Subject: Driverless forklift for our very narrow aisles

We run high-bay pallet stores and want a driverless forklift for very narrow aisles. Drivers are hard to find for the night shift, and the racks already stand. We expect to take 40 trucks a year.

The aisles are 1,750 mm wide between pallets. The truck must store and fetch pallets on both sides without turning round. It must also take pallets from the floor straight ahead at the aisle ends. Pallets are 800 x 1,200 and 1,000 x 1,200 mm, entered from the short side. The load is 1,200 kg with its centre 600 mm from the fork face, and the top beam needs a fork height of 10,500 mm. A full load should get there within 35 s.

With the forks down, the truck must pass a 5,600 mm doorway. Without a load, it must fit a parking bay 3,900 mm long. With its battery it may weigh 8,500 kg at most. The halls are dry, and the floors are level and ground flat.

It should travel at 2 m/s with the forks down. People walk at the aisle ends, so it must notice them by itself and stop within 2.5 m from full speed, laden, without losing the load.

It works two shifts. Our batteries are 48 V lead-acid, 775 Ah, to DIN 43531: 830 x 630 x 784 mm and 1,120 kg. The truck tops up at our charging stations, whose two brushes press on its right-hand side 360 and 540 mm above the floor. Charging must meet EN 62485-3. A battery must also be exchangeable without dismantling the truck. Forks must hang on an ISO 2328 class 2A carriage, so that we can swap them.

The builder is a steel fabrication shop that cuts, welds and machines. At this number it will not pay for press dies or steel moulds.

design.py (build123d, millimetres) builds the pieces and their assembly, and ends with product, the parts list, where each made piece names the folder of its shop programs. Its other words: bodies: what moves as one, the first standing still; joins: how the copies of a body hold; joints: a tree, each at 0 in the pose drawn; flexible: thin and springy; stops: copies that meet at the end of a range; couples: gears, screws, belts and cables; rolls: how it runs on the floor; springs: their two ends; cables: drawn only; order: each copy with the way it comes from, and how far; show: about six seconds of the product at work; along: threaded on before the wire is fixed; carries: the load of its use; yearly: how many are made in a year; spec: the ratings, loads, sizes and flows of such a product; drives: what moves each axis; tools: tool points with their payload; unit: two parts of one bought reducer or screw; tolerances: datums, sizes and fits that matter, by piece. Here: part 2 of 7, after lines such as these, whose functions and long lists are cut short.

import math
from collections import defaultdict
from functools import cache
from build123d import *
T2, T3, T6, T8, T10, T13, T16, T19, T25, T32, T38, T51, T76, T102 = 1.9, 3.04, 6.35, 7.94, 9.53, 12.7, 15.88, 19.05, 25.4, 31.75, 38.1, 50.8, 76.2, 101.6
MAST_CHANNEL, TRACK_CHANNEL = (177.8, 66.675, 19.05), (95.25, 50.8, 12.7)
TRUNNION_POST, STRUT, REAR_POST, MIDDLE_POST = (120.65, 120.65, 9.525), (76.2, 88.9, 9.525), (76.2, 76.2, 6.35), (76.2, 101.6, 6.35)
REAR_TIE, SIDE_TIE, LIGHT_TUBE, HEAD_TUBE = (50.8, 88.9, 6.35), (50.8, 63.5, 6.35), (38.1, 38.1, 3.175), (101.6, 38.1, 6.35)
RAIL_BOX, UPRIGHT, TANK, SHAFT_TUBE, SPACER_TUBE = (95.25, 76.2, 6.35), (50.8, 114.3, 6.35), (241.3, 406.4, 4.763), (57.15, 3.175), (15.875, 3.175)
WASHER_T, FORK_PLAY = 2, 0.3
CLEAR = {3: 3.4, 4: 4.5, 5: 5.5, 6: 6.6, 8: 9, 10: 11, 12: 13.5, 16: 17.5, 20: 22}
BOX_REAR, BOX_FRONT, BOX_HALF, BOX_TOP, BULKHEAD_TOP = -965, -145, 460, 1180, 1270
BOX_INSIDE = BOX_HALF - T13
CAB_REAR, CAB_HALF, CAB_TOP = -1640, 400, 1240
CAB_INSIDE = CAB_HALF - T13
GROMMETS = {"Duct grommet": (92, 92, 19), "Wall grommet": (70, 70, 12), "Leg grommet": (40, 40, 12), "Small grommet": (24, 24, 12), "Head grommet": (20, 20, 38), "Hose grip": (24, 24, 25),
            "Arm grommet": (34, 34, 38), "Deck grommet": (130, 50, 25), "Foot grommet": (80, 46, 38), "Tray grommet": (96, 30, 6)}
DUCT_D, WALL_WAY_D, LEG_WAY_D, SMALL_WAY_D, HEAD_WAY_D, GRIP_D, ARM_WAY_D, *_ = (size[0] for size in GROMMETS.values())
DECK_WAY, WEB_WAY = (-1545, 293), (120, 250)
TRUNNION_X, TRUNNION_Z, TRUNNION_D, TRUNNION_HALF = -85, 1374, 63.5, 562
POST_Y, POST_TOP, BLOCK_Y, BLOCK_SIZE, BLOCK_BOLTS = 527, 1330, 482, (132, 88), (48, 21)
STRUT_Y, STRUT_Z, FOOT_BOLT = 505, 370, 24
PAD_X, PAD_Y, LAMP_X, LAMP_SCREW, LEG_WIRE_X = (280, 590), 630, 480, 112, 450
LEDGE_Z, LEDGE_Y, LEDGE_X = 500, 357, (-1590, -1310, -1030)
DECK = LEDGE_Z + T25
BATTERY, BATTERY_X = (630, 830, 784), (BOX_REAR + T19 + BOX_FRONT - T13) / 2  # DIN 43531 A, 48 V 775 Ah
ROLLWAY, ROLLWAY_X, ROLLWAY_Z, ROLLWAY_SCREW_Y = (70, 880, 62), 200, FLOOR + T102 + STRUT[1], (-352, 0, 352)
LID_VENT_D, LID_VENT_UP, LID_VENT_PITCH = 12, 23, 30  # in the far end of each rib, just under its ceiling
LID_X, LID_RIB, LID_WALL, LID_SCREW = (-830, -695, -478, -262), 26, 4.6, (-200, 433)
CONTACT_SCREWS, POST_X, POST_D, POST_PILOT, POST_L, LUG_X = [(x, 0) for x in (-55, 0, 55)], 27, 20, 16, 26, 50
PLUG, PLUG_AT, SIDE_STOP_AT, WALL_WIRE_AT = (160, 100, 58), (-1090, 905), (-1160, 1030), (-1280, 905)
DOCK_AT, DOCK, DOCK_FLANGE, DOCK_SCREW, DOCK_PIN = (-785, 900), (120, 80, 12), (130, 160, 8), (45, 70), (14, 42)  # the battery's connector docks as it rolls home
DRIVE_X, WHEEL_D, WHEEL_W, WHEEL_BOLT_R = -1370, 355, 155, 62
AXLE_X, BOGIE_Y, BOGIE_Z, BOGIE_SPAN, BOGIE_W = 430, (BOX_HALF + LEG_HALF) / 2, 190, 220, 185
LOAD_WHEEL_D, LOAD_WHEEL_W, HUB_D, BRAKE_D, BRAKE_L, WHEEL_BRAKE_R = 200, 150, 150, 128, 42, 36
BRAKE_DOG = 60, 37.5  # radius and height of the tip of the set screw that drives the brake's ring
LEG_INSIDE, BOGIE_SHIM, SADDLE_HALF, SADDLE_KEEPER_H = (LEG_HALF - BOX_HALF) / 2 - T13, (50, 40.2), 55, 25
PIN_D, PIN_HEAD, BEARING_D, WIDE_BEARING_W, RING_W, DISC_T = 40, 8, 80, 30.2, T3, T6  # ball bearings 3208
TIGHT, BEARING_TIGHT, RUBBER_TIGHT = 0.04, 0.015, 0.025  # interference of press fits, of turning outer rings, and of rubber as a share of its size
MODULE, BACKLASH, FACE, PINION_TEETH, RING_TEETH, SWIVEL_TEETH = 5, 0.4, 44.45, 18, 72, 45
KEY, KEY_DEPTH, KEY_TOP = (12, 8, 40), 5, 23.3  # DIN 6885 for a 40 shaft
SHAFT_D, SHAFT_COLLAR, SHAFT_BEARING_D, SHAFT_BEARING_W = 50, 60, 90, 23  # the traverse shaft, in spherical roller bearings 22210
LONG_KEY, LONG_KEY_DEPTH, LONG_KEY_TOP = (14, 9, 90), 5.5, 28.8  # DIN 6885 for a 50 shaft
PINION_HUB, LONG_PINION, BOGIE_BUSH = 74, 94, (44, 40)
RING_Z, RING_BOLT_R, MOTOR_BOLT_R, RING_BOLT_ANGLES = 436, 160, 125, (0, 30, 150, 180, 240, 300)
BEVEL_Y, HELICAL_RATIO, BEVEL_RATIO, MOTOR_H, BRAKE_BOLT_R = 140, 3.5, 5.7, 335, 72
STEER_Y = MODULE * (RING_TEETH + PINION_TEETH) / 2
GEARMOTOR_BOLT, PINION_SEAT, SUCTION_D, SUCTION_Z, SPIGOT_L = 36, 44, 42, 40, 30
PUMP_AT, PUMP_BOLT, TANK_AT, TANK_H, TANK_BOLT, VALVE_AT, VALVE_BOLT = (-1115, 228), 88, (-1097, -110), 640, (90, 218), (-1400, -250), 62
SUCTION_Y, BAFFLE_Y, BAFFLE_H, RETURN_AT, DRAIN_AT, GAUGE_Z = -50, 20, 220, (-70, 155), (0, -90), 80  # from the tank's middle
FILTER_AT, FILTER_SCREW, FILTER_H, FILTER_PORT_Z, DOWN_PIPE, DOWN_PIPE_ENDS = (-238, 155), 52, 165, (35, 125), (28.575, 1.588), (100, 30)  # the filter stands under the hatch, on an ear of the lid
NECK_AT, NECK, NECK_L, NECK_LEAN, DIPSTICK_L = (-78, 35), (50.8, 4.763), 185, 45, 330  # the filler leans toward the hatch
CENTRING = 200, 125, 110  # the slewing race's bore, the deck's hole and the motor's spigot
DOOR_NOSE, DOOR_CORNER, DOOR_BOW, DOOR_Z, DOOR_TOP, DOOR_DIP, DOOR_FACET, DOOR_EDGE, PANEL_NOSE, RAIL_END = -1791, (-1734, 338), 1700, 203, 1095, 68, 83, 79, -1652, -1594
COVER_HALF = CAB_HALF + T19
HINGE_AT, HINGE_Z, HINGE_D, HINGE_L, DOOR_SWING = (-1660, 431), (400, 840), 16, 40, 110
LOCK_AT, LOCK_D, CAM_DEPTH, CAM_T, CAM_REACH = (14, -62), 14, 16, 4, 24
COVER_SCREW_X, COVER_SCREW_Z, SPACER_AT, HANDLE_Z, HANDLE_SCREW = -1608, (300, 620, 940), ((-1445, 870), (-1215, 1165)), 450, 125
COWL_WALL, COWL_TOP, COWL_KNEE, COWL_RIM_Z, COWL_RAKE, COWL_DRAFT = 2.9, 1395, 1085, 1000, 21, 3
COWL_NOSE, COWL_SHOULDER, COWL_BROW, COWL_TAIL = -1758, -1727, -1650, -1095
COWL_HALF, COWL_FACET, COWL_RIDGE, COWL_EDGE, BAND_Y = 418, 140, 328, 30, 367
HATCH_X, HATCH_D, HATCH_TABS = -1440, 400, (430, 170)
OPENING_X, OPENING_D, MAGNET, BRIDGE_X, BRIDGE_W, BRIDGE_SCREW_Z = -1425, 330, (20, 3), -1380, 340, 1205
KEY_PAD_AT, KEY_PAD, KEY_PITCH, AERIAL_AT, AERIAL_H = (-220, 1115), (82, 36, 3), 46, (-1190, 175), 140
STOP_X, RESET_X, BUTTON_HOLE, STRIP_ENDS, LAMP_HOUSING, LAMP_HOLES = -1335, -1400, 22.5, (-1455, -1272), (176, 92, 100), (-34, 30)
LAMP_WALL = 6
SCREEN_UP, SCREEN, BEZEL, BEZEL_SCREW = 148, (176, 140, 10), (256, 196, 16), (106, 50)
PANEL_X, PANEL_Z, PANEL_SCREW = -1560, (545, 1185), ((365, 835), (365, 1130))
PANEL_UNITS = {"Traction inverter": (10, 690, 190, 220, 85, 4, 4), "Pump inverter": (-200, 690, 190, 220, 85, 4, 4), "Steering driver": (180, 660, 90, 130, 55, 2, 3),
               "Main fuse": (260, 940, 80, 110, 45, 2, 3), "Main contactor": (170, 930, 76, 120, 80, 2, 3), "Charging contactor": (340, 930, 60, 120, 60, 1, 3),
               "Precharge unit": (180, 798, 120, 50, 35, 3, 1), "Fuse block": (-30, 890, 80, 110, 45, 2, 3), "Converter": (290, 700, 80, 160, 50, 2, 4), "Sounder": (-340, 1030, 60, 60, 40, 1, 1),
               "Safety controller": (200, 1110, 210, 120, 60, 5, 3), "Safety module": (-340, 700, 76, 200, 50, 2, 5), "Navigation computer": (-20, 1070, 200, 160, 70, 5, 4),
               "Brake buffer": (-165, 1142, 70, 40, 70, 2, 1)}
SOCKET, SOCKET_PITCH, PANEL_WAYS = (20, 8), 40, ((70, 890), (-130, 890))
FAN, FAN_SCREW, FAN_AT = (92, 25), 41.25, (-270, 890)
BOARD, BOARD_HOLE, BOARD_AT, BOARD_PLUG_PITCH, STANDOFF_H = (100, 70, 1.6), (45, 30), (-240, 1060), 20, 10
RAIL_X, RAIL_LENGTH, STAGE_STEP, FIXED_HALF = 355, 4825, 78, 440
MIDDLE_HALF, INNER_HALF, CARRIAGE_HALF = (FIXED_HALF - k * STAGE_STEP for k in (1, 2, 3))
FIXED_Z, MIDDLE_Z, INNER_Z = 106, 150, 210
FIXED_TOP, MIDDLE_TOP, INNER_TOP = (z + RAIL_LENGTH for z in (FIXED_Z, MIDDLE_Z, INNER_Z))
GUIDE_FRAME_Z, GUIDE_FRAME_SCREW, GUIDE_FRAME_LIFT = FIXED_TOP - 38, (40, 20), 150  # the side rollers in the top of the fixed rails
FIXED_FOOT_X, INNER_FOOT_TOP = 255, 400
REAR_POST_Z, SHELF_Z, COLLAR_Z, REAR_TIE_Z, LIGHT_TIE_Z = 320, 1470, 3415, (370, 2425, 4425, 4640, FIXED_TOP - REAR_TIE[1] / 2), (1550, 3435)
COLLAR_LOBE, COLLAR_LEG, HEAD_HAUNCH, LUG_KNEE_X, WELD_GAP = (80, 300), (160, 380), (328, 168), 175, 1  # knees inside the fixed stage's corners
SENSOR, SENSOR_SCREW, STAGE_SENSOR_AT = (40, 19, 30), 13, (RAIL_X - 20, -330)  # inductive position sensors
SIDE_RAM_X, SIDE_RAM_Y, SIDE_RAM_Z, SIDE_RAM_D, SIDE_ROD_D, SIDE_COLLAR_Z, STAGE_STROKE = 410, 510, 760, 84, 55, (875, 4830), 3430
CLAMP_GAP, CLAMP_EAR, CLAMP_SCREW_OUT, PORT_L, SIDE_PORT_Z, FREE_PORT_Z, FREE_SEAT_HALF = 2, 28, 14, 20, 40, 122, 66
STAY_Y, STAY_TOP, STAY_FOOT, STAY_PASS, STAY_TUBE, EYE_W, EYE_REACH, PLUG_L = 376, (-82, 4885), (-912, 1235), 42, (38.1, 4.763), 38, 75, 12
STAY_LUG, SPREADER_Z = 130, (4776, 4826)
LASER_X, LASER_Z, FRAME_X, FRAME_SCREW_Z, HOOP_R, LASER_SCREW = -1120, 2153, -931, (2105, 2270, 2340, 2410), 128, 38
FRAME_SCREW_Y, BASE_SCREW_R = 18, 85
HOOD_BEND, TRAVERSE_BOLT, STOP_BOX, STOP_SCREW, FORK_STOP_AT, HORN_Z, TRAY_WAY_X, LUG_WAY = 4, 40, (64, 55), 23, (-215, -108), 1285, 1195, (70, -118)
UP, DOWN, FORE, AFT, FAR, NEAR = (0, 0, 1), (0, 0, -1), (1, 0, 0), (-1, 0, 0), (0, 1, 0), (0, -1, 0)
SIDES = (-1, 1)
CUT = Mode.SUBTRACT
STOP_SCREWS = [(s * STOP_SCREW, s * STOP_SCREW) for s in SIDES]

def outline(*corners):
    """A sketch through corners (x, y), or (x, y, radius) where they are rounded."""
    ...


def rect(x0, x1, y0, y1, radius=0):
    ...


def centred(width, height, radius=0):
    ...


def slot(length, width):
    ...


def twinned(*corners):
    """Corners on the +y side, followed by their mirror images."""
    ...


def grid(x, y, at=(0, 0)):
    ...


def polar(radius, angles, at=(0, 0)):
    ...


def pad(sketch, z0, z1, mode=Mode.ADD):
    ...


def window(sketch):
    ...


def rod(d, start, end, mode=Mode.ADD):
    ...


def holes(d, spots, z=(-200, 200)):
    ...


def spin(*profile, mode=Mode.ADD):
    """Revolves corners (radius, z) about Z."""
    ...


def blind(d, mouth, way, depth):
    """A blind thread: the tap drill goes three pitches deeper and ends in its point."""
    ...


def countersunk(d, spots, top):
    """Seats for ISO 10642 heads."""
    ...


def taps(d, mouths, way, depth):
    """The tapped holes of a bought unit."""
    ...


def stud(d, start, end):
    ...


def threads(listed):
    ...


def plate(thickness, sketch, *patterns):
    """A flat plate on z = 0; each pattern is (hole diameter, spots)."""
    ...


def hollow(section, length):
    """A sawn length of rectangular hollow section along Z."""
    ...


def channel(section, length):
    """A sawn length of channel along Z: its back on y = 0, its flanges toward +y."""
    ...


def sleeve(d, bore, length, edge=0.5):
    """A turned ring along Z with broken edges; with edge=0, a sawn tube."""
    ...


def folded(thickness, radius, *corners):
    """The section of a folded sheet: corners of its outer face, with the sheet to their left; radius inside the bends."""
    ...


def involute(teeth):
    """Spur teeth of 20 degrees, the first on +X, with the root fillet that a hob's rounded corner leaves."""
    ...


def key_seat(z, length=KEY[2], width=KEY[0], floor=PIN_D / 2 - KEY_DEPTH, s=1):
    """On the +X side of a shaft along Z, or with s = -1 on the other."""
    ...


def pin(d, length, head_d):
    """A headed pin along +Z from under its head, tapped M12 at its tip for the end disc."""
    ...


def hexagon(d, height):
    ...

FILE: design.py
@cache
def make_charging_contact():
    with BuildPart() as contact:
        pad(centred(165, 118, 6), 0, T8)
        countersunk(8, CONTACT_SCREWS, T8)
        holes(POST_PILOT, [(POST_X, 0)])
    return contact.part


@cache
def make_contact_post():
    """Silver-soldered into the plate, it takes the current through the insulator to the cable's lug, copper on copper."""
    pilot, r = (POST_PILOT - 0.1) / 2, POST_D / 2
    with BuildPart() as post:
        spin((0, -T8), (pilot - 0.5, -T8), (pilot, 0.5 - T8), (pilot, 0), (r, 0), (r, POST_L - 0.5), (r - 0.5, POST_L), (0, POST_L))
        blind(10, (0, 0, POST_L), DOWN, 18)
    return post.part


@cache
def make_cable_lug():
    reach = POST_X - LUG_X
    with BuildPart() as lug:
        pad(rect(reach - 9, 12, -12, 12, 8), 0, 4)
        rod(17, (reach, 0, 4), (reach, 0, 32))
        holes(10.5, [(0, 0)])
    return lug.part


@cache
def make_data_window():
    return plate(12, centred(246, 120, 6), (CLEAR[6], grid(108, 0)))


@cache
def make_battery_plug():
    with BuildPart() as plug:
        pad(centred(*PLUG[:2], 8), 0, PLUG[2])
        pad(centred(3, PLUG[1]).moved(Pos(-24, 0)), PLUG[2] - 4, PLUG[2], CUT)
        holes(CLEAR[6], grid(0, 20))
    return plug.part


@cache
def make_stop_box():
    with BuildPart() as box:
        pad(centred(STOP_BOX[0], STOP_BOX[0], 6), 0, STOP_BOX[1])
        holes(CLEAR[5], STOP_SCREWS)
    return box.part


@cache
def make_mushroom():
    with BuildPart() as knob:
        spin((0, 0), (11, 0), (11, 12), (19, 16), (19, 24, 3), (0, 28))
    return knob.part


SWITCH_THREAD, SWITCH_TAP = stud(22, (0, 0, 0), (0, 0, -24)), taps(22, [(0, 0, 0)], UP, 6)


@cache
def make_switch_body():
    """A 22 mm panel switch: collar above the panel, ring nut below it."""
    with BuildPart() as body:
        spin((0, -38), (11, -38), (11, 0), (15, 0), (15, 6), (0, 6))
    return body.part


@cache
def make_switch_nut():
    return sleeve(30, 22, 6)


@cache
def make_reset_knob():
    with BuildPart() as knob:
        spin((0, 0), (13, 0), (13, 14, 3), (0, 14))
    return knob.part


@cache
def make_lamp_housing():
    length, width, height = LAMP_HOUSING
    with BuildPart() as housing:
        for wall, mode in ((0, Mode.ADD), (LAMP_WALL, CUT)):
            side = outline((wall - length / 2, 0), (length / 2 - wall, 0), (length / 2 - 8 - wall, height - wall, 24 - wall), (wall + 8 - length / 2, height - wall, 24 - wall))
            extrude(side.moved(Plane.XZ.location), width / 2 - wall, both=True, mode=mode)
        for s in SIDES:
            pad(rect(s * (length / 2 - 4), s * (LAMP_SCREW - 2), -20, 20), 0, 6)
        holes(CLEAR[6], grid(LAMP_SCREW - 12, 0))
        holes(BUTTON_HOLE, [(x, 0) for x in LAMP_HOLES])
    return housing.part


@cache
def make_leg_lamp():
    with BuildPart() as lamp:
        pad(centred(76, 50, 16).moved(Pos(-6, 0)), 0, 12)
        fillet(lamp.edges().group_by(Axis.Z)[-1], 6)
        threads(SWITCH_THREAD)
    return lamp.part


@cache
def make_battery():
    """24 cells in a steel tray, with their filler caps, links and four lifting holes. Its leads run inside the tray to the half of the docking connector on its near end."""
    length, width, height = BATTERY
    with BuildPart() as battery:
        pad(centred(length, width, 8), 0, height)
        pad(centred(length - 12, width - 12, 4), height - 50, height, CUT)
        cells = [((i - 2.5) * 101, (j - 1.5) * 200) for i in range(6) for j in range(4)]
        with BuildSketch(Plane.XY.offset(height - 50)):
            with Locations(*cells):
                RectangleRounded(97, 196, 6)
        extrude(amount=10)
        with BuildSketch(Plane.XY.offset(height - 40)):
            with Locations(*cells):
                Circle(19)
            with Locations(*(((i - 2) * 101, (j - 1.5) * 200 + (60 if i % 2 else -60)) for i in range(5) for j in range(4))):
                SlotCenterToCenter(101, 32)
        extrude(amount=22)
        for x in (-200, 200):
            rod(30, (x, -width / 2, height - 24), (x, 6 - width / 2, height - 24), CUT)
            rod(30, (x, width / 2, height - 24), (x, width / 2 - 6, height - 24), CUT)
        dock = Plane((DOCK_AT[0] - BATTERY_X, -width / 2, DOCK_AT[1] - ROLLWAY_Z - ROLLWAY[2]), FORE, NEAR)
        with BuildSketch(dock):
            RectangleRounded(*DOCK[:2], 8)
            with Locations(*grid(DOCK_PIN[1], 0)):
                Circle(DOCK_PIN[0] / 2 + 0.5, mode=CUT)
        extrude(amount=DOCK[2])
    return battery.part


@cache
def make_battery_socket():
    """The chassis' half of the docking connector, on the near wall's inside. Its contacts float, and two cones find the battery's half; its terminals stand in the window."""
    (d, x), face = DOCK_PIN, BOX_INSIDE - BATTERY[1] / 2 - DOCK[2]
    with BuildPart() as dock:
        pad(centred(*DOCK_FLANGE[:2], 8), 0, DOCK_FLANGE[2])
        pad(centred(*DOCK[:2], 8), -T13, face)
        add([Solid.make_cone(d / 2, 2, DOCK[2] - 1, Plane((s * x, 0, face))) for s in SIDES])
        holes(CLEAR[6], grid(*DOCK_SCREW))
    return dock.part


def lid_body(inset):
    """The lid as a solid, less inset all over: three raised ribs with chamfered edges on a flat flange."""
    with BuildPart() as body:
        pad(rect(LID_X[0], BOX_FRONT, -BOX_HALF, BOX_HALF), -10, LID_WALL - inset)
        for x0, x1 in zip(LID_X, LID_X[1:]):
            shrink = 7 + inset * math.tan(math.radians(22.5))
            with BuildSketch(Plane.XY.offset(LID_WALL - inset)):
                add(rect(x0 + shrink, x1 - shrink, shrink - BOX_HALF, BOX_HALF - shrink, LID_RIB + 21 - shrink))
            extrude(amount=LID_RIB, taper=45)
        fillet(body.edges().group_by(Axis.Z)[-1], 24 - inset)
    return body.part


@cache
def make_battery_lid():
    with BuildPart() as lid:
        add(lid_body(0))
        add(lid_body(LID_WALL), mode=CUT)
        holes(CLEAR[6], grid(0, LID_SCREW[1], (LID_SCREW[0], 0)))
        for x in ((x0 + x1) / 2 + s * LID_VENT_PITCH / 2 for x0, x1 in zip(LID_X, LID_X[1:]) for s in SIDES):
            rod(LID_VENT_D, *((x, BOX_HALF - 7 + LID_WALL - LID_VENT_UP + out, LID_VENT_UP + out) for out in (3, -9)), CUT)
    return lid.part


# ==================================================================== load wheels
WHEEL_BRAKE_BOLTS = polar(WHEEL_BRAKE_R, (30, 150, 270))
WHEEL_BRAKE_TAPS = taps(8, [(x, y, -RING_W - FORK_PLAY) for x, y in WHEEL_BRAKE_BOLTS], UP, 15)


@cache
def make_bogie_cheek():
    axle, end = LOAD_WHEEL_D / 2 - BOGIE_Z, BOGIE_SPAN / 2 + 52
    axles = grid(BOGIE_SPAN / 2, 0, (0, axle))
    return plate(T13, outline((-end, axle - 52, 45), (end, axle - 52, 45), (end, axle + 35, 40), (35, 52, 30), (-35, 52, 30), (-end, axle + 35, 40)), (PIN_D + 0.05, axles), (62.1, [(0, 0)]),
                 (CLEAR[8], [(x + u, z + v) for x, z in axles for u, v in WHEEL_BRAKE_BOLTS]), (10, [(x, z + WHEEL_BRAKE_R) for x, z in axles]))


@cache
def make_bogie_tube():
    return sleeve(62, BOGIE_BUSH[0], BOGIE_W, 1)


@cache
def make_bogie_bush():
    return sleeve(BOGIE_BUSH[0] + 2 * TIGHT, PIN_D + 0.08, BOGIE_BUSH[1])


@cache
def make_bogie_pin():
    half, r = LEG_INSIDE - 0.4, PIN_D / 2
    with BuildPart() as pivot:
        spin((0, -half), (r - 1, -half), (r, 1 - half), (r, half - 1), (r - 1, half), (0, half))
    return pivot.part


def bearing_bore(top, bottom=0):
    """Corners of a bore that seats a 3208 at each end, from the top down."""
    r, upper, lower = (BEARING_D - BEARING_TIGHT) / 2, top - WIDE_BEARING_W, bottom + WIDE_BEARING_W
    return (r + 1, top), (r, top - 1), (r, upper), (r - 5, upper), (r - 5, lower), (r, lower), (r, bottom + 1), (r + 1, bottom)


@cache
def make_wheel_hub():
    """Its inboard end is hollowed for the brake."""
    r, pocket = HUB_D / 2 + TIGHT, BRAKE_D / 2 - TIGHT
    with BuildPart() as hub:
        spin((HUB_D / 2 - 1, 0), (r, 1), (r, LOAD_WHEEL_W - 1), (HUB_D / 2 - 1, LOAD_WHEEL_W), *bearing_bore(LOAD_WHEEL_W, BRAKE_L), (pocket, BRAKE_L), (pocket, 1), (pocket + 1, 0))
        rod(6, (0, *BRAKE_DOG), (0, HUB_D, BRAKE_DOG[1]), CUT)
    return hub.part


@cache
def make_wheel_brake_stator():
    """Magnet, springs and inner discs; it is screwed to the cheek, and its nose locates the bearing."""
    with BuildPart() as stator:
        spin((PIN_D / 2 + 0.1, -RING_W - FORK_PLAY), (56, -RING_W - FORK_PLAY), (56, 24), (59, 24), (59, 34), (56, 34), (56, BRAKE_L - 3), (25, BRAKE_L - 3), (25, BRAKE_L), (PIN_D / 2 + 0.1, BRAKE_L))
        threads(WHEEL_BRAKE_TAPS)
    return stator.part


@cache
def make_wheel_brake_rotor():
    """The ring that carries the outer discs."""
    with BuildPart() as rotor:
        spin((56.1, 16), (BRAKE_D / 2, 16), (BRAKE_D / 2, BRAKE_L - 1), (BRAKE_D / 2 - 1, BRAKE_L), (56.1, BRAKE_L), (56.1, 34.1), (59.1, 34.1), (59.1, 23.9), (56.1, 23.9))
        rod(6.2, (0, *BRAKE_DOG), (0, BRAKE_D, BRAKE_DOG[1]), CUT)
    return rotor.part


@cache
def make_load_tyre():
    """As pressed on: its steel band is sold with a bore of 149.7, and grips the hub by 0.4"""
    with BuildPart() as tyre:
        spin((HUB_D / 2, 0), (LOAD_WHEEL_D / 2, 0, 5), (LOAD_WHEEL_D / 2, LOAD_WHEEL_W, 5), (HUB_D / 2, LOAD_WHEEL_W))
    return tyre.part


@cache
def make_wheel_axle():
    return pin(PIN_D, LOAD_WHEEL_W + 2 * (RING_W + FORK_PLAY + T13), 50)


@cache
def make_wheel_spacer():
    return sleeve(50, PIN_D + 0.3, LOAD_WHEEL_W - BRAKE_L - 2 * WIDE_BEARING_W)


@cache
def make_side_ring():
    return plate(RING_W, Circle(25), (PIN_D + 0.4, [(0, 0)]))


@cache
def make_end_disc():
    return plate(DISC_T, Circle(26), (CLEAR[12], [(0, 0)]))


# ==================================================================== drive and steering
MOTOR_BOLTS, RING_BOLTS, BRAKE_BOLTS, WHEEL_BOLTS = polar(MOTOR_BOLT_R, range(30, 390, 60)), polar(RING_BOLT_R, RING_BOLT_ANGLES), polar(BRAKE_BOLT_R, (90, 210, 330)), polar(WHEEL_BOLT_R, range(90, 450, 72))
RACE_BOLTS = polar(MOTOR_BOLT_R, range(0, 360, 60))
RACE_TAPS = taps(10, [(x, y, LEDGE_Z) for x, y in RACE_BOLTS], DOWN, 24)
RING_TAPS = taps(10, [(x, y, RING_Z) for x, y in RING_BOLTS], UP, 26)
HUB_TAPS = taps(12, [(x, 20, WHEEL_D / 2 + z) for x, z in WHEEL_BOLTS], FAR, 25)
BRAKE_TAPS = taps(6, [(x, y, DECK + MOTOR_H) for x, y in BRAKE_BOLTS], DOWN, 14)
GEARMOTOR_BOLTS = grid(GEARMOTOR_BOLT, GEARMOTOR_BOLT)
GEARMOTOR_TAPS = taps(8, [(x, y, 0) for x, y in GEARMOTOR_BOLTS], DOWN, 18)
OUTPUT_TAPS = taps(12, [(0, 0, PINION_SEAT + FACE - 1)], DOWN, 28)


@cache
def make_drive_plate():
    with BuildPart() as deck:
        pad(rect(LEDGE_X[0] - 35, LEDGE_X[-1] + 45, 3 - CAB_INSIDE, CAB_INSIDE - 3, 15), 0, T25)
        holes(CLEAR[16], [(x, s * LEDGE_Y) for x in LEDGE_X for s in SIDES])
        holes(CENTRING[1] + 0.4, [(DRIVE_X, 0)])
        holes(10, [(DRIVE_X + x, y) for x, y in MOTOR_BOLTS])
        countersunk(10, [(DRIVE_X + x, y) for x, y in RACE_BOLTS], T25)
        holes(40, [(TANK_AT[0] + DRAIN_AT[0], TANK_AT[1] + DRAIN_AT[1])])
        holes(60.4, [(DRIVE_X, STEER_Y)])
        holes(CLEAR[8], grid(GEARMOTOR_BOLT, GEARMOTOR_BOLT, (DRIVE_X, STEER_Y)))
        holes(10, grid(PUMP_BOLT, PUMP_BOLT, PUMP_AT))
        holes(8, [*grid(*TANK_BOLT, TANK_AT), *grid(VALVE_BOLT, 0, VALVE_AT)])
        for s in SIDES:
            window(slot(*GROMMETS["Deck grommet"][:2]).moved(Pos(DECK_WAY[0], s * DECK_WAY[1])))
    return deck.part


@cache
def make_centring_ring():
    """Turned in one chucking with its bore: it is pressed into the slewing race, and takes the motor's spigot."""
    seat, neck, bore, depth = CENTRING[0] / 2 + TIGHT / 2, CENTRING[1] / 2, CENTRING[2] / 2 + 0.02, 15
    top = T25 - 1.9  # stays under the deck's face when the plate comes thin
    with BuildPart() as ring:
        spin((bore + 1, -depth), (seat - 1, -depth), (seat, 1 - depth), (seat, 0), (neck, 0), (neck, top - 1), (neck - 1, top), (bore + 1, top), (bore, top - 1), (bore, 1 - depth))
    return ring.part


@cache
def make_slewing_race():
    with BuildPart() as race:
        spin((CENTRING[0] / 2, RING_Z + 10), (145.9, RING_Z + 10), (145.9, RING_Z + 20), (150, RING_Z + 20), (150, RING_Z + 34), (145.9, RING_Z + 34), (145.9, LEDGE_Z), (CENTRING[0] / 2, LEDGE_Z))
        threads(RACE_TAPS)
    return race.part


@cache
def make_slewing_gear():
    with BuildPart() as gear:
        pad(involute(RING_TEETH), RING_Z, RING_Z + 46)
        holes(292, [(0, 0)], (RING_Z, LEDGE_Z))
        holes(300.1, [(0, 0)], (RING_Z + 19.95, RING_Z + 34.05))
        threads(RING_TAPS)
    return gear.part


@cache
def make_gearbox_housing():
    axle = WHEEL_D / 2
    with BuildPart() as housing:
        holes_at = ((0, 0), (0, BEVEL_Y))
        rod(348, (0, 0, RING_Z - 18), (0, 0, RING_Z))
        spin((135, RING_Z), (145.98, RING_Z), (145.98, RING_Z + 7), (145, RING_Z + 8), (135, RING_Z + 8))  # spigot in the slewing gear's bore
        for (x, y), d in zip(holes_at, (90, 244)):
            rod(d, (x, y, 366), (x, y, RING_Z - 18))
        rod(100, (0, BEVEL_Y, 240), (0, BEVEL_Y, 366))
        rod(196, (0, 88, axle), (0, 195, axle))
        for spot, d, bore, span in zip(holes_at, (72, 226), (40.1, 36.1), ((400, RING_Z), (250, 400))):
            holes(d, [spot], (377.9, 406.1))
            holes(bore, [spot], span)
        rod(180, (0, 99.9, axle), (0, 170, axle), CUT)
        rod(64.1, (0, 88, axle), (0, 188.1, axle), CUT)
        holes(CLEAR[10], RING_BOLTS, (RING_Z - 18, RING_Z))
    return housing.part


@cache
def make_gearbox_input():
    with BuildPart() as shaft:
        spin((0, 378), (31, 378), (31, 406), (20, 406), (20, 490), (14, 490), (14, 448), (0, 448))  # helical pinion at its pitch size
    return shaft.part


@cache
def make_gearbox_layshaft():
    with BuildPart() as shaft:
        spin((0, 226), (17, 226), (21, 260), (18, 260), (18, 378), (108.5, 378), (108.5, 406), (0, 406))  # helical wheel and bevel pinion at their pitch sizes
    return shaft.part


@cache
def make_gearbox_output():
    with BuildPart() as hub:
        for d, y0, y1 in ((80, 6, 20), (160, 20, 45), (64, 45, 188), (170, 100, 118.5)):
            rod(d, (0, y0, WHEEL_D / 2), (0, y1, WHEEL_D / 2))
        threads(HUB_TAPS)
    return hub.part


@cache
def make_drive_wheel():
    with BuildPart() as wheel:
        half = WHEEL_W / 2
        spin((40.05, -20), (135, -20), (135, -half), (WHEEL_D / 2, -half, 12), (WHEEL_D / 2, half, 12), (135, half), (135, -5), (40.05, -5))
        holes(CLEAR[12], WHEEL_BOLTS)
    return wheel.part


@cache
def make_traction_stator():
    with BuildPart() as stator:
        spin((14.05, DECK - 8), (CENTRING[2] / 2, DECK - 8), (CENTRING[2] / 2, DECK), (140, DECK), (140, DECK + 15), (105, DECK + 15), (105, DECK + MOTOR_H), (14.05, DECK + MOTOR_H), (14.05, DECK + 305), (88, DECK + 305), (88, DECK + 260),
             (62.5, DECK + 260), (62.5, DECK + 80), (88, DECK + 80), (88, DECK + 35), (14.05, DECK + 35))
        pad(rect(-130, -95, -45, 45, 6), DECK + 230, DECK + 300)  # terminal box
        holes(CLEAR[10], MOTOR_BOLTS, (DECK, DECK + 15))
        threads(BRAKE_TAPS)
    return stator.part


@cache
def make_traction_rotor():
    with BuildPart() as rotor:
        spin((0, 450), (14, 450), (14, DECK + 35.1), (20, DECK + 35.1), (20, DECK + 80), (62, DECK + 80), (62, DECK + 260), (20, DECK + 260), (20, DECK + 304.9), (14, DECK + 304.9), (14, DECK + MOTOR_H + 40), (0, DECK + MOTOR_H + 40))
    return rotor.part


@cache
def make_traction_brake():
    with BuildPart() as brake:
        spin((14.5, 0), (82, 0), (82, 60, 3), (38, 60), (38, 85, 3), (0, 85), (0, 45), (14.5, 45))
        holes(CLEAR[6], BRAKE_BOLTS)
    return brake.part


@cache
def make_gearmotor_case():
    """Flange face on z = 0, output toward +Z; gear head, motor, brake and encoder below."""
    with BuildPart() as case:
        pad(centred(100, 100, 10), -22, 0)
        spin((0, -277), (38, -277), (38, -250), (44, -250), (44, -120), (48, -120), (48, 0), (30, 0), (30, 8), (0, 8))
        holes(50.1, [(0, 0)], (-60.05, 8))
        holes(70.1, [(0, 0)], (-60.05, -39.95))
        threads(GEARMOTOR_TAPS)
    return case.part


@cache
def make_gearmotor_output():
    with BuildPart() as output:
        top = PINION_SEAT + FACE - 1
        spin((0, -60), (35, -60), (35, -40), (25, -40), (25, PINION_SEAT), (PIN_D / 2, PINION_SEAT), (PIN_D / 2, top - 1), (PIN_D / 2 - 1, top), (0, top))
        key_seat(PINION_SEAT + FACE / 2)
        threads(OUTPUT_TAPS)
    return output.part


@cache
def gear_blank(teeth, bore, length=FACE):
    """Its bore keeps 0.15 a side for grinding."""
    tip, hub = MODULE * (teeth + 2) / 2, [(PINION_HUB / 2, z) for z in (FACE, length) if length > FACE]
    with BuildPart() as blank:
        spin((bore / 2 + 0.5, 0), (tip, 0), (tip, FACE), *hub, (bore / 2 + 0.5, length), (bore / 2 - 0.15, length - 0.65), (bore / 2 - 0.15, 0.65))
    return blank.part


@cache
def make_pinion(d=PIN_D, length=FACE, keyway=(0, KEY_TOP, KEY[0])):
    """The traverse pinions have a long hub with two keys, which bear the 850 N m with which the load would lean the boom at 85 MPa."""
    start, end, width = keyway
    with BuildPart() as pinion:
        pad(involute(PINION_TEETH), 0, FACE)
        rod(PINION_HUB, (0, 0, 0), (0, 0, length))
        spin((0, 0), (d / 2 + 0.52, 0), (d / 2 + 0.02, 0.5), (d / 2 + 0.02, length - 0.5), (d / 2 + 0.52, length), (0, length), mode=CUT)
        window(rect(start, end, -width / 2, width / 2))
    return pinion.part


def make_traverse_pinion():
    return make_pinion(SHAFT_D, LONG_PINION, (-LONG_KEY_TOP, LONG_KEY_TOP, LONG_KEY[0]))


# ==================================================================== hydraulics and electrical panel
@cache
def make_pump_unit():
    with BuildPart() as unit:
        pad(centred(210, 210, 18), 0, 15)
        spin((0, 15), (105, 15), (105, 390, 10), (60, 390), (60, 410), (0, 410))
        pad(centred(110, 130, 22), 410, 530)  # gear pump
        pad(rect(-130, -95, -45, 45, 6), 290, 360)  # terminal box
        holes(CLEAR[10], grid(PUMP_BOLT, PUMP_BOLT), (0, 15))
    return unit.part


@cache
def make_tank_floor():
    return plate(T10, centred(TANK[0] + 16, 2 * TANK_BOLT[1] + 22, 8), (CLEAR[8], grid(*TANK_BOLT)), (16, [DRAIN_AT]))

@cache
def make_tank_shell():
    with BuildPart() as shell:
        add(hollow(TANK, TANK_H))
        rod(32, (10 - TANK[0] / 2, SUCTION_Y, SUCTION_Z), (-TANK[0] / 2, SUCTION_Y, SUCTION_Z), CUT)
    return shell.part


@cache
def make_tank_baffle():
    """Stands between the return pipe and the suction port, under the lowest level; its cut corners let the tank drain."""
    half = TANK[0] / 2 - TANK[2]
    return plate(T3, outline((15 - half, 0), (half - 15, 0), (half, 15), (half, BAFFLE_H), (-half, BAFFLE_H), (-half, 15)))


DRAIN_THREAD, GAUGE_THREAD, GAUGE_TAP = stud(16, (0, 0, 0), (0, 0, -9)), stud(12, (0, 0, 0), (0, 0, -10)), taps(12, [(0, -55, GAUGE_Z)], FAR, 14)


@cache
def make_drain_plug():
    with BuildPart() as plug:
        hexagon(16, 9)
        threads(DRAIN_THREAD)
    return plug.part


@cache
def make_pressure_sensor():
    with BuildPart() as sensor:
        hexagon(16, 10)
        rod(22, (0, 0, 10), (0, 0, 42))
        threads(GAUGE_THREAD)
    return sensor.part


@cache
def make_suction_spigot():
    """Welded over the tank's port; the suction hose is clamped behind its bead."""
    with BuildPart() as spigot:
        spin((13, 0), (20, 0), (20, 4), (16, 4), (16, SPIGOT_L - 6), (17, SPIGOT_L - 6), (17, SPIGOT_L - 4), (15, SPIGOT_L), (13, SPIGOT_L))
    return spigot.part


@cache
def make_tank_lid():
    x, y, ear = TANK[0] / 2 + 6, TANK[1] / 2 + 6, FILTER_AT[0] - FILTER_SCREW - 14
    bore = NECK[0] - 2 * NECK[1]
    with BuildPart() as lid:
        pad(outline((-x, -y, 10), (x, -y, 10), (x, y, 10), (ear, y, 20), (ear, 2 * FILTER_AT[1] - y, 20), (-x, 2 * FILTER_AT[1] - y, 15)), 0, T10)
        holes(DOWN_PIPE[0] + 0.4, [RETURN_AT])
        holes(8, grid(FILTER_SCREW, 0, FILTER_AT))
        window(slot(bore + 10, bore - 6).moved(Pos(*NECK_AT)))
    return lid.part


@cache
def make_down_pipe():
    """Brings the returning oil deep under the lowest level."""
    return sleeve(DOWN_PIPE[0], DOWN_PIPE[0] - 2 * DOWN_PIPE[1], round(TANK_H - DOWN_PIPE_ENDS[0] + T10 + DOWN_PIPE_ENDS[1]), 0)


@cache
def make_filler_neck():
    """Along Z from the middle of its mitred foot."""
    with BuildPart() as neck:
        add(sleeve(NECK[0], NECK[0] - 2 * NECK[1], NECK_L + NECK[0], 0).moved(Pos(0, 0, -NECK[0])))
        split(bisect_by=Plane.XY.rotated((0, NECK_LEAN, 0)))
    return neck.part


@cache
def make_filler_cap():
    """Pushed into the neck up to z = 0; it is breather and dipstick too."""
    plug = (NECK[0] / 2 - NECK[1]) * (1 + RUBBER_TIGHT)
    with BuildPart() as cap:
        spin((0, -DIPSTICK_L), (2, -DIPSTICK_L), (2, -20), (plug - 1, -20), (plug, -18), (plug, 0), (29, 0), (29, 24, 5), (0, 24))
    return cap.part


@cache
def make_return_filter():
    """Its element is drawn out of the top, straight through the hatch."""
    with BuildPart() as unit:
        pad(centred(2 * FILTER_SCREW + 24, 86, 30), 0, 10)
        spin((0, 10), (40, 10), (40, FILTER_H - 20), (44, FILTER_H - 20), (44, FILTER_H, 6), (0, FILTER_H))
        for way, z in zip((NEAR, FORE), FILTER_PORT_Z):
            rod(32, (0, 0, z), Vector(way) * 44 + Vector(0, 0, z))
        holes(CLEAR[8], grid(FILTER_SCREW, 0))
    return unit.part


@cache
def make_valve_block():
    with BuildPart() as block:
        pad(centred(150, 110, 6), 0, 10)
        pad(centred(100, 110, 4), 10, 120)
        for x, y in grid(25, 28):
            rod(38, (x, y, 120), (x, y, 185))  # solenoids: lift, lower, two holding valves
        spin((0, 120), (6, 120), (6, 610), (20, 610), (20, 625, 4), (0, 625))  # the manual lowering valve's spindle
        holes(CLEAR[8], grid(VALVE_BOLT, 0))
        threads(GAUGE_TAP)
    return block.part


def unit_screws(name):
    y, z, _, height, *_ = PANEL_UNITS[name]
    return grid(0, height / 2 + 9, (y, z))


@cache
def make_electrical_panel():
    with BuildPart() as panel:
        pad(rect(4 - CAB_INSIDE, CAB_INSIDE - 4, *PANEL_Z, 12), 0, T8)
        holes(CLEAR[6], [(s * y, z) for s in SIDES for y, z in PANEL_SCREW])
        holes(5, [spot for name in PANEL_UNITS for spot in unit_screws(name)])
        holes(3, grid(*BOARD_HOLE, BOARD_AT))
        holes(DUCT_D, PANEL_WAYS)
        holes(FAN[0] - 4, [FAN_AT])
        holes(4, grid(FAN_SCREW, FAN_SCREW, FAN_AT))
    return panel.part


@cache
def make_fan():
    size, depth = FAN
    with BuildPart() as fan:
        pad(centred(size, size, 5), 0, depth)
        holes(size - 4, [(0, 0)])
        rod(40, (0, 0, 2), (0, 0, depth))
        with BuildSketch(Plane.XY.offset(depth)):  # finger guard
            with GridLocations(1, 10, 1, 9):
                Rectangle(size - 2, 2)
        extrude(amount=-3)
        holes(CLEAR[4], grid(FAN_SCREW, FAN_SCREW))
    return fan.part


@cache
def make_unit(name):
    """A bought electronic unit on its base plate, with a screw ear at each end and its keyed sockets on top."""
    _, _, width, height, depth, across, up = PANEL_UNITS[name]
    with BuildPart() as unit:
        pad(centred(width, height + 34, 5), 0, 5)
        pad(centred(width - 4, height, 8), 5, depth)
        chamfer(unit.edges().group_by(Axis.Z)[-1], 3)
        holes(CLEAR[5], grid(0, height / 2 + 9))
        with BuildSketch(Plane.XY.offset(depth)):
            with GridLocations(SOCKET_PITCH, SOCKET_PITCH, across, up):
                RectangleRounded(SOCKET[0], SOCKET[0], 4)
        extrude(amount=SOCKET[1])
    return unit.part


@cache
def make_io_board():
    return plate(BOARD[2], centred(*BOARD[:2]), (3.2, grid(*BOARD_HOLE)))


STANDOFF_THREADS = stud(3, (0, 0, 0), (0, 0, -5)) + taps(3, [(0, 0, STANDOFF_H)], DOWN, 7)


@cache
def make_standoff():
    with BuildPart() as standoff:
        with BuildSketch():
            RegularPolygon(2.75, 6, major_radius=False)
        extrude(amount=STANDOFF_H)
        threads(STANDOFF_THREADS)
    return standoff.part


# ==================================================================== cabinet covers
RAKE = math.radians(COWL_RAKE)
COWL_RIM = Plane((COWL_NOSE, 0, COWL_RIM_Z), (math.cos(RAKE), 0, math.sin(RAKE)), (-math.sin(RAKE), 0, math.cos(RAKE)))
BAND_INSET = COWL_EDGE * (1 - math.cos(math.pi / 4)) + BAND_Y - COWL_RIDGE - COWL_EDGE * math.sin(math.pi / 4)
SCREEN_WAY = Vector(COWL_BROW - COWL_NOSE, 0, COWL_TOP - COWL_KNEE).normalized()
SCREEN_PLANE = Plane(Vector(COWL_NOSE, 0, COWL_KNEE) + SCREEN_WAY * SCREEN_UP, NEAR, (-SCREEN_WAY.Z, 0, SCREEN_WAY.X))
STRIP_WAYS = (STRIP_ENDS[0] - 45, STRIP_ENDS[0] - 15, STRIP_ENDS[1] + 22)
HANDLE_PLANE = Plane((DOOR_CORNER[0] + DOOR_FACET / 2, -DOOR_CORNER[1] - DOOR_FACET / 2, HANDLE_Z), (1, -1, 0), (-1, -1, 0))


def band(x, s):
    """A place on the cowl's sloping shoulder, on side s."""
    return Plane((x, s * BAND_Y, COWL_TOP - BAND_INSET), FORE, (0, s, 1))


def cowl_line(y, inset):
    """The cowl's side view at y: the middle leans back to carry the screen, and the shoulders stand upright."""
    f = min(max((abs(y) - COWL_FACET) / (COWL_RIDGE - COWL_FACET), 0), 1)
    ease = f * f * (3 - 2 * f)
    nose, brow = COWL_NOSE + (COWL_SHOULDER - COWL_NOSE) * ease, COWL_BROW + (COWL_SHOULDER + 11 - COWL_BROW) * ease
    corners = [Vector(x, y, z) for x, z in ((nose, 800), (nose, COWL_KNEE), (brow, COWL_TOP), (COWL_TAIL, COWL_TOP), (COWL_TAIL + 120, COWL_TOP - 235))]
    ways = [(b - a).normalized() for a, b in zip(corners, corners[1:])]
    ins = [Vector(w.Z, 0, -w.X) * inset for w in ways]
    at, edges = corners[0] + ins[0], []
    for k, run in enumerate((35, 60 + 50 * ease, 70)):
        a, b = corners[k + 1] - ways[k] * run + ins[k], corners[k + 1] + ways[k + 1] * run + ins[k + 1]
        edges += [Edge.make_line(at, a), Edge.make_tangent_arc(a, ways[k], b)]
        at = b
    return [*edges, Edge.make_line(at, corners[4] + ins[3])]


def key_pad_plane():
    """Lies 3 in front of the cowl's front where the key switch and the start button stand."""
    y, z = KEY_PAD_AT
    spot = lambda y, z: Vector(next(hit for edge in cowl_line(y, 0) for hit in edge.find_intersection_points(Axis((COWL_NOSE - 10, y, z), FORE))))
    low, high, across = spot(y, z - KEY_PITCH / 2), spot(y, z + KEY_PITCH / 2), spot(y + 10, z) - spot(y - 10, z)
    return Plane((low + high) / 2, high - low, (high - low).cross(across)).offset(KEY_PAD[2])


KEY_PLANE = key_pad_plane()


def cowl_section(y, inset):
    edges = cowl_line(y, inset)
    foot = Vector((edges[-1] @ 1).X, y, 800)
    return Wire([*edges, Edge.make_line(edges[-1] @ 1, foot), Edge.make_line(foot, edges[0] @ 0)])


@cache
def cowl_body(inset):
    """The cowl as a solid, less inset all over: flat middle, swell, rounded ridge, 45 degree band and drafted side."""
    ridge = [(COWL_RIDGE + (COWL_EDGE - inset) * math.sin(a), COWL_EDGE - (COWL_EDGE - inset) * math.cos(a)) for a in (k * math.pi / 16 for k in range(5))]
    runs = [[(0, inset), (COWL_FACET, inset)], [(COWL_FACET + (COWL_RIDGE - COWL_FACET) * k / 8, inset) for k in range(9)], ridge, [ridge[-1], (ridge[-1][0] + 75, ridge[-1][1] + 75)]]
    middle, *rest = (Solid.make_loft([cowl_section(*row) for row in run], len(run) == 2) for run in runs)
    draft = math.radians(COWL_DRAFT)
    side = Plane(COWL_RIM.origin + Vector(0, COWL_HALF - inset, 0), COWL_RIM.x_dir, Vector(FAR) * math.cos(draft) + COWL_RIM.z_dir * math.sin(draft))
    half = middle.fuse(*rest, glue=True).split(side, Keep.BOTTOM).split(COWL_RIM.offset(-25), Keep.TOP).solid()
    flank = max(half.faces().filter_by(side), key=lambda face: face.area)
    half = half.fillet(20 - inset, [edge for edge in flank.edges() if COWL_RIM.to_local_coords(edge @ 0.5).Z > -24])
    with BuildPart() as body:
        add(half.fuse(half.mirror(Plane.XZ), glue=True).clean())
        with BuildSketch(KEY_PLANE.offset(-inset - 14)):
            SlotOverall(KEY_PAD[0] + 84, KEY_PAD[1] + 84)
        with BuildSketch(KEY_PLANE.offset(-inset)):
            SlotOverall(*KEY_PAD[:2])
        loft()
    return body.part.solid()


@cache
def make_cowl():
    shell = cowl_body(0).cut(cowl_body(COWL_WALL)).split(COWL_RIM, Keep.TOP)
    ways = [(BUTTON_HOLE, band(x, s).origin, band(x, s)) for x in (STOP_X, RESET_X) for s in SIDES] + [(8, band(x, s).origin, band(x, s)) for x in STRIP_WAYS for s in SIDES]
    ways += [(d, SCREEN_PLANE.from_local_coords(spot), SCREEN_PLANE) for d, spots in ((CLEAR[5], grid(*BEZEL_SCREW)), (24, [(0, 0)])) for spot in spots]
    ways += [(BUTTON_HOLE, KEY_PLANE.from_local_coords(spot), KEY_PLANE) for spot in grid(KEY_PITCH / 2, 0)]
    ways += [(BUTTON_HOLE, Vector(x, y, COWL_TOP), Plane.XY) for x, y in grid(0, AERIAL_AT[1], (AERIAL_AT[0], 0))]
    with BuildPart() as cowl:
        add(shell)
        add([Solid.make_cylinder(d / 2, 10, Plane(at + face.z_dir * 2, z_dir=-face.z_dir)) for d, at, face in ways], mode=CUT)
        holes(OPENING_D, [(OPENING_X, 0)], (COWL_TOP - 10, COWL_TOP + 2))  # under the hatch
    return cowl.part


@cache
def make_light_strip(s, front):
    """A yellow strip along the shoulder band: round the front corner, or down the tail."""
    line = cowl_line(s * BAND_Y, BAND_INSET)
    flat = lambda x: Vector(x, s * BAND_Y, COWL_TOP - BAND_INSET)
    path = [Edge.make_line(flat(STRIP_ENDS[0]), line[4] @ 0), line[3], line[2]] if front else [Edge.make_line(flat(STRIP_ENDS[1]), line[4] @ 1), line[5].trim(0, 0.8)]
    with BuildPart() as strip:
        sweep(outline((-17, 0.05), (17, 0.05), (15, 7, 4), (-15, 7, 4)).moved(Plane(path[0] @ 0, (0, 1, -s), FORE).location), Wire(path))
    return strip.part


@cache
def make_button_plate():
    return plate(T2, centred(STOP_X - RESET_X + 62, 42, 18), (BUTTON_HOLE, grid((STOP_X - RESET_X) / 2, 0)))


MAGNETS = polar((OPENING_D - MAGNET[0]) / 2 - 1, (50, 130, 230, 310), (OPENING_X, 0))


@cache
def make_hatch():
    """Four magnets locate it in the cowl's opening and hold it on the bridge; its front tab stands out over the brow as a grip."""
    with BuildPart() as hatch:
        with BuildSketch():
            Circle(HATCH_D / 2)
            RectangleRounded(*HATCH_TABS, 12)
        extrude(amount=T6)
    return hatch.part


@cache
def make_magnet():
    with BuildPart() as magnet:
        rod(MAGNET[0], (0, 0, 0), (0, 0, MAGNET[1]))
        chamfer(magnet.edges().filter_by(GeomType.CIRCLE), 0.2)
    return magnet.part


@cache
def make_aerial():
    with BuildPart() as aerial:
        spin((0, 0), (14, 0), (14, 4), (4, 14), (2.5, AERIAL_H), (0, AERIAL_H))
        threads(SWITCH_THREAD)
    return aerial.part


@cache
def make_switch_key():
    with BuildPart() as key:
        rod(20, (0, 0, 0), (0, 0, 5))
        pad(centred(20, 3, 1), 5, 22)
    return key.part


@cache
def make_screen_bezel():
    with BuildPart() as bezel:
        with BuildSketch():
            Rectangle(*BEZEL[:2])
            Ellipse(BEZEL[0] / 2 - 1, BEZEL[1] - 10, mode=Mode.INTERSECT)
        extrude(amount=BEZEL[2])
        chamfer(bezel.edges().group_by(Axis.Z)[-1], 4)
        pad(centred(SCREEN[0] + 1, SCREEN[1] + 1), 0, SCREEN[2], CUT)
        window(centred(SCREEN[0] - 10, SCREEN[1] - 10, 3))
        holes(6, grid(*BEZEL_SCREW), (0, 12))  # heat-set inserts
    return bezel.part


@cache
def make_insert():
    with BuildPart() as insert:
        spin((2.5, 0), (3, 0), (3, -9), (2.5, -9))
    return insert.part


@cache
def make_screen():
    return plate(SCREEN[2], centred(*SCREEN[:2], 2))


@cache
def make_cowl_bridge():
    top = COWL_TOP - COWL_WALL
    with BuildPart() as bridge:
        section = folded(T6, 9, *((s * y, z) for s in (1, -1) for y, z in ((CAB_INSIDE, BRIDGE_SCREW_Z - 25), (CAB_INSIDE, top - 137), (CAB_INSIDE - 137, top))[::s]))
        extrude(section.moved(Plane.YZ.location), BRIDGE_W / 2, both=True)
        with BuildSketch(Plane((-BRIDGE_X, 0, top))):  # open under the hatch, but for an ear under each magnet
            with Locations((OPENING_X, 0)):
                Circle(OPENING_D / 2 + 2)
            with Locations(*MAGNETS):
                Circle(MAGNET[0] - 3, mode=CUT)
        extrude(amount=-T6, mode=CUT)
        for x in (30 - BRIDGE_W / 2, BRIDGE_W / 2 - 30):
            rod(CLEAR[6], (x, -CAB_HALF, BRIDGE_SCREW_Z), (x, CAB_HALF, BRIDGE_SCREW_Z), CUT)
    return bridge.part


@cache
def make_door():
    with BuildPart() as door:
        section = folded(T2, (20, DOOR_BOW, 20), *twinned((DOOR_CORNER[0] + DOOR_EDGE, DOOR_CORNER[1] + DOOR_EDGE), DOOR_CORNER, (DOOR_NOSE, 0)))
        pad(section, DOOR_Z, DOOR_TOP)
        chord = DOOR_CORNER[1] - 20
        radius = (chord ** 2 + DOOR_DIP ** 2) / (2 * DOOR_DIP)
        rod(2 * radius, (DOOR_NOSE, 0, DOOR_TOP - DOOR_DIP + radius), (DOOR_CORNER[0] + 10, 0, DOOR_TOP - DOOR_DIP + radius), CUT)
        for d, spot in ((LOCK_D + 2, LOCK_AT), *((CLEAR[5], spot) for spot in grid(0, HANDLE_SCREW))):
            rod(d, HANDLE_PLANE.from_local_coords((*spot, 1)), HANDLE_PLANE.from_local_coords((*spot, -4)), CUT)
    return door.part


HANDLE_TAPS = taps(5, [(x, y, 0) for x, y in grid(0, HANDLE_SCREW)], UP, 8)


@cache
def make_door_handle():
    with BuildPart() as handle:
        pad(centred(58, 280, 6), 0, 10)
        pad(outline((-18, -105), (2, -105), (2, -20), (20, -20), (20, 110), (-18, 110)), 2, 10, CUT)
        pad(rect(-14, 6, -14, 96, 3), 2, 9)
        holes(LOCK_D + 0.1, [LOCK_AT])
        holes(LOCK_D + 6.1, [LOCK_AT], (6, 10))
        threads(HANDLE_TAPS)
    return handle.part


LOCK_TAP = taps(5, [(0, 0, -CAM_DEPTH - CAM_T + 0.2)], UP, 12)


@cache
def make_door_lock():
    """The core of the quarter-turn lock in the handle; its square end carries the cam."""
    with BuildPart() as lock:
        spin((0, -CAM_DEPTH), (LOCK_D / 2, -CAM_DEPTH), (LOCK_D / 2, 6), (LOCK_D / 2 + 3, 6), (LOCK_D / 2 + 3, 10), (0, 10))
        pad(centred(8, 8), 0.2 - CAM_DEPTH - CAM_T, -CAM_DEPTH)
        pad(centred(2, 12), 7, 10, CUT)
        threads(LOCK_TAP)
    return lock.part


@cache
def make_door_cam():
    with BuildPart() as cam:
        pad(rect(-10, CAM_REACH, -10, 10, 9), -CAM_DEPTH - CAM_T, -CAM_DEPTH)
        rod(20, (0, 0, -CAM_DEPTH), (0, 0, -T2 - 0.2))
        holes(LOCK_D + 0.1, [(0, 0)], (-CAM_DEPTH, 0))
        window(centred(8.1, 8.1))
    return cam.part


@cache
def make_door_keeper():
    """Welded to the near wall's edge. The door shuts against its face, and the cam turns in behind it. Drawn along the door's facet and inward from it."""
    wall = [HANDLE_PLANE.to_local_coords(Vector(CAB_REAR, -y, HANDLE_Z)) for y in (CAB_INSIDE, CAB_HALF)]
    (x0, y0), (x1, y1) = ((p.X, -p.Z) for p in wall)
    tip, throat = LOCK_AT[0] + 13, LOCK_AT[0] + CAM_REACH + 2
    return plate(T10, outline((x0, y0), (throat, y0 - x0 + throat), (throat, CAM_DEPTH, 1), (tip, CAM_DEPTH, 2), (tip, T2, 2), (x1, T2, 2), (x1, y1)))


def hinge_lug(start, end, z):
    pad(outline(*polar(HINGE_D / 2 + 0.3, (start, end)), *polar(HINGE_D / 2 + 5, (end, (start + end) / 2, start))), *z)


@cache
def make_hinge_pin():
    """The half that is welded to the side panel; its finger stops the door."""
    panel = COVER_HALF + T3 - HINGE_AT[1]
    with BuildPart() as half:
        spin((0, -HINGE_L), (HINGE_D / 2, -HINGE_L), (HINGE_D / 2, 0), (4, 0), (4, 22), (3, 25), (0, 25))
        pad(outline((0, -4), (10, panel), (42, panel), (42, panel + 6), (14, panel + 6), (0, 6)), -HINGE_L, 0)
        pad(outline((0, 0), *polar(HINGE_D / 2 + 5, (150 - DOOR_SWING, 165 - DOOR_SWING, 180 - DOOR_SWING))), -10, 0)
        hinge_lug(150 - DOOR_SWING, 180 - DOOR_SWING, (0, 10))
    return half.part


@cache
def make_hinge_socket():
    """The half that is welded to the door's facet."""
    off = (HINGE_AT[1] - HINGE_AT[0] - DOOR_CORNER[1] + DOOR_CORNER[0]) / math.sqrt(2)
    with BuildPart() as half:
        rod(HINGE_D, (0, 0, 0), (0, 0, HINGE_L))
        pad(outline((0, 4), (9, off), (40, off), (40, off - 6), (14, off - 6), (3, -3)).moved(Rot(0, 0, -135)), 0, HINGE_L)
        pad(outline((0, 0), *polar(HINGE_D / 2 + 4, (180, 195, 210))), 0, 10)
        holes(8.1, [(0, 0)], (0, 27))
    return half.part


@cache
def make_side_panel():
    corners = ((PANEL_NOSE, DOOR_Z + 4), (RAIL_END, DOOR_Z + 4), (RAIL_END, 804), (-1395, 804), (-1362, 1046), (-1515, 1018), (-1516, 1027), (-1360, 1060, 200), (-1168, 1140, 100), (-1068, 1262, 8), (-1140, 1322, 90), (PANEL_NOSE, 1322, 48))
    return plate(T3, outline(*corners), (CLEAR[6], [*SPACER_AT, *((COVER_SCREW_X, z) for z in COVER_SCREW_Z)]))


@cache
def make_panel_spacer():
    return sleeve(SPACER_TUBE[0], SPACER_TUBE[0] - 2 * SPACER_TUBE[1], COVER_HALF - CAB_HALF, 0)


# ==================================================================== mast: fixed stage
FRAME_SCREWS, BASE_SCREWS = [(s * FRAME_SCREW_Y, z) for s in SIDES for z in FRAME_SCREW_Z], polar(BASE_SCREW_R, (60, 180, 300))


@cache
def make_mast_rail():
    """Drilled for the guide frame of either side."""
    with BuildPart() as rail:
        add(channel(MAST_CHANNEL, RAIL_LENGTH))  # rolled mast channel with an even wall
        for x, z in grid(*GUIDE_FRAME_SCREW, (0, GUIDE_FRAME_Z - FIXED_Z)):
            rod(CLEAR[10], (x, 0, z), (x, MAST_CHANNEL[2], z), CUT)
    return rail.part


@cache
def make_rear_post():
    with BuildPart() as post:
        add(hollow(REAR_POST, FIXED_TOP - REAR_POST_Z))
        for y, z in FRAME_SCREWS:
            rod(6, (-REAR_POST[0] / 2, y, z - REAR_POST_Z), (10 - REAR_POST[0] / 2, y, z - REAR_POST_Z), CUT)
    return post.part


@cache
def make_rear_tie():
    return hollow(REAR_TIE, 2 * (FIXED_HALF - REAR_POST[1]))


@cache
def make_anchor_beam():
    """The rear tie on which the main chains hang is a solid bar."""
    return plate(2 * (FIXED_HALF - REAR_POST[1]), centred(*REAR_TIE[:2]))


@cache
def make_light_tie():
    return hollow(LIGHT_TUBE, 2 * (FIXED_HALF - REAR_POST[1]))


@cache
def make_side_tie():
    return hollow(SIDE_TIE, RAIL_X - REAR_POST[0])


@cache
def make_collar():
    """Keeps the rails from spreading under the side rollers. Its legs fill the room between posts and rails, and reach round the posts to the light tie."""
    tie, front, flank = LIGHT_TUBE[0] + WELD_GAP, REAR_POST[0] + WELD_GAP, FIXED_HALF - REAR_POST[1] - WELD_GAP
    inside = (front, FIXED_HALF, 8), (front, flank, 8), (tie, flank), (tie, COLLAR_LOBE[1]), (*COLLAR_LOBE, 20), (*COLLAR_LEG, 60), (RAIL_X, COLLAR_LEG[1])
    return plate(T32, outline(*twinned((0, FIXED_HALF, 8), *inside, (RAIL_X, FIXED_HALF), (RAIL_X + 12, FIXED_HALF), (RAIL_X + 12, FIXED_HALF + 45, 10), (-140, FIXED_HALF + 45, 140))))


@cache
def make_fixed_head():
    """Its legs are haunched, and flush with the rails' toes, so that the middle stage's ties pass them under side load."""
    web, toe = FIXED_HALF - MAST_CHANNEL[2], FIXED_HALF - MAST_CHANNEL[1]
    return plate(T25, outline(*twinned((96, HEAD_HAUNCH[0], 40), (HEAD_HAUNCH[1], toe, 80), (RAIL_X + 18, toe), (RAIL_X + 18, web + 1), (RAIL_X + 130, web + 1), (RAIL_X + 130, FIXED_HALF + 8, 8), (-8, FIXED_HALF + 8, 25))))


@cache
def make_lifting_eye():
    with BuildPart() as eye:
        with BuildSketch():
            add(outline((-56, 0), (56, 0), (56, 68, 55), (-56, 68, 55)))
            add(outline((-40, -1), (40, -1), (40, 52, 39), (-40, 52, 39)), mode=CUT)
        extrude(amount=T16)
    return eye.part


@cache
def make_stay_lug():
    return plate(T16, outline((0, 4845), (0, FIXED_TOP), (-STAY_LUG, FIXED_TOP, 20), (-STAY_LUG, SPREADER_Z[1] - 20), (8 - STAY_LUG, SPREADER_Z[1] - 20), (14 - STAY_LUG, 4845, 8)), (20.5, [(STAY_TOP[0] + x, STAY_TOP[1]) for x in (0, STAY_PASS)]))


@cache
def make_stay_spreader():
    return plate(T6, rect(-STAY_Y - 38, STAY_Y + 38, *SPREADER_Z, 4))


@cache
def make_trunnion_arm():
    return plate(T25, outline((-150, 1460, 8), (-150, 1320, 8), (5, 1320), (40, 1268), (395, 1225), (395, 1505)), (TRUNNION_D + 0.1, [(TRUNNION_X, TRUNNION_Z)]))


@cache
def make_trunnion_bar():
    with BuildPart() as bar:
        with BuildSketch():
            Circle(TRUNNION_D / 2)
        extrude(amount=2 * TRUNNION_HALF)
    return bar.part


@cache
def make_upper_shelf():
    return plate(T19, outline(*twinned((REAR_POST[0], FIXED_HALF - REAR_POST[1]), (0, FIXED_HALF - REAR_POST[1]), (0, FIXED_HALF), (-145, FIXED_HALF), (-145, FIXED_HALF - 30), (-70, 0, 1800))))


@cache
def make_lower_shelf():
    return plate(T19, outline(*twinned((-10, FIXED_HALF), (-145, FIXED_HALF))))


@cache
def make_trunnion_block():
    with BuildPart() as block:
        pad(centred(*BLOCK_SIZE, 4), 0, T76)
        holes(TRUNNION_D + 0.2, [(0, 0)])
        for x, z in grid(*BLOCK_BOLTS, (0, T76 / 2)):
            rod(CLEAR[16], (x, -BLOCK_SIZE[1] / 2, z), (x, BLOCK_SIZE[1] / 2, z), CUT)
    return block.part


@cache
def make_fixed_foot():
    """Lies flat, under the lowest place of the moving stages."""
    corners = twinned((RAIL_X - 10, MIDDLE_HALF, 4), (RAIL_X, MIDDLE_HALF + 10), (RAIL_X, FIXED_HALF), (FIXED_FOOT_X, FIXED_HALF, 20))
    with BuildPart() as foot:
        pad(outline(*corners), 0, T38)
        for x, y in grid(0, SENSOR_SCREW, STAGE_SENSOR_AT):
            blind(5, (x, y, T38), DOWN, 12)
    return foot.part


@cache
def make_foot_lug():
    return plate(T25, rect(FIXED_HALF - STRUT_Y, 40, -58, 58), (CLEAR[16], grid(0, FOOT_BOLT)))


@cache
def make_ram_seat():
    return plate(T25, outline((-55, FIXED_HALF - SIDE_RAM_Y), (55, FIXED_HALF - SIDE_RAM_Y), (55, 52, 40), (-55, 52, 40)), (CLEAR[12], [(0, 0)]))


@cache
def make_ram_gusset():
    return plate(T13, outline((0, 0), (0, -75), (15, -75), (100, -15), (100, 0)))


def clamp_screws(d):
    return grid(d / 2 + CLAMP_SCREW_OUT, 0)
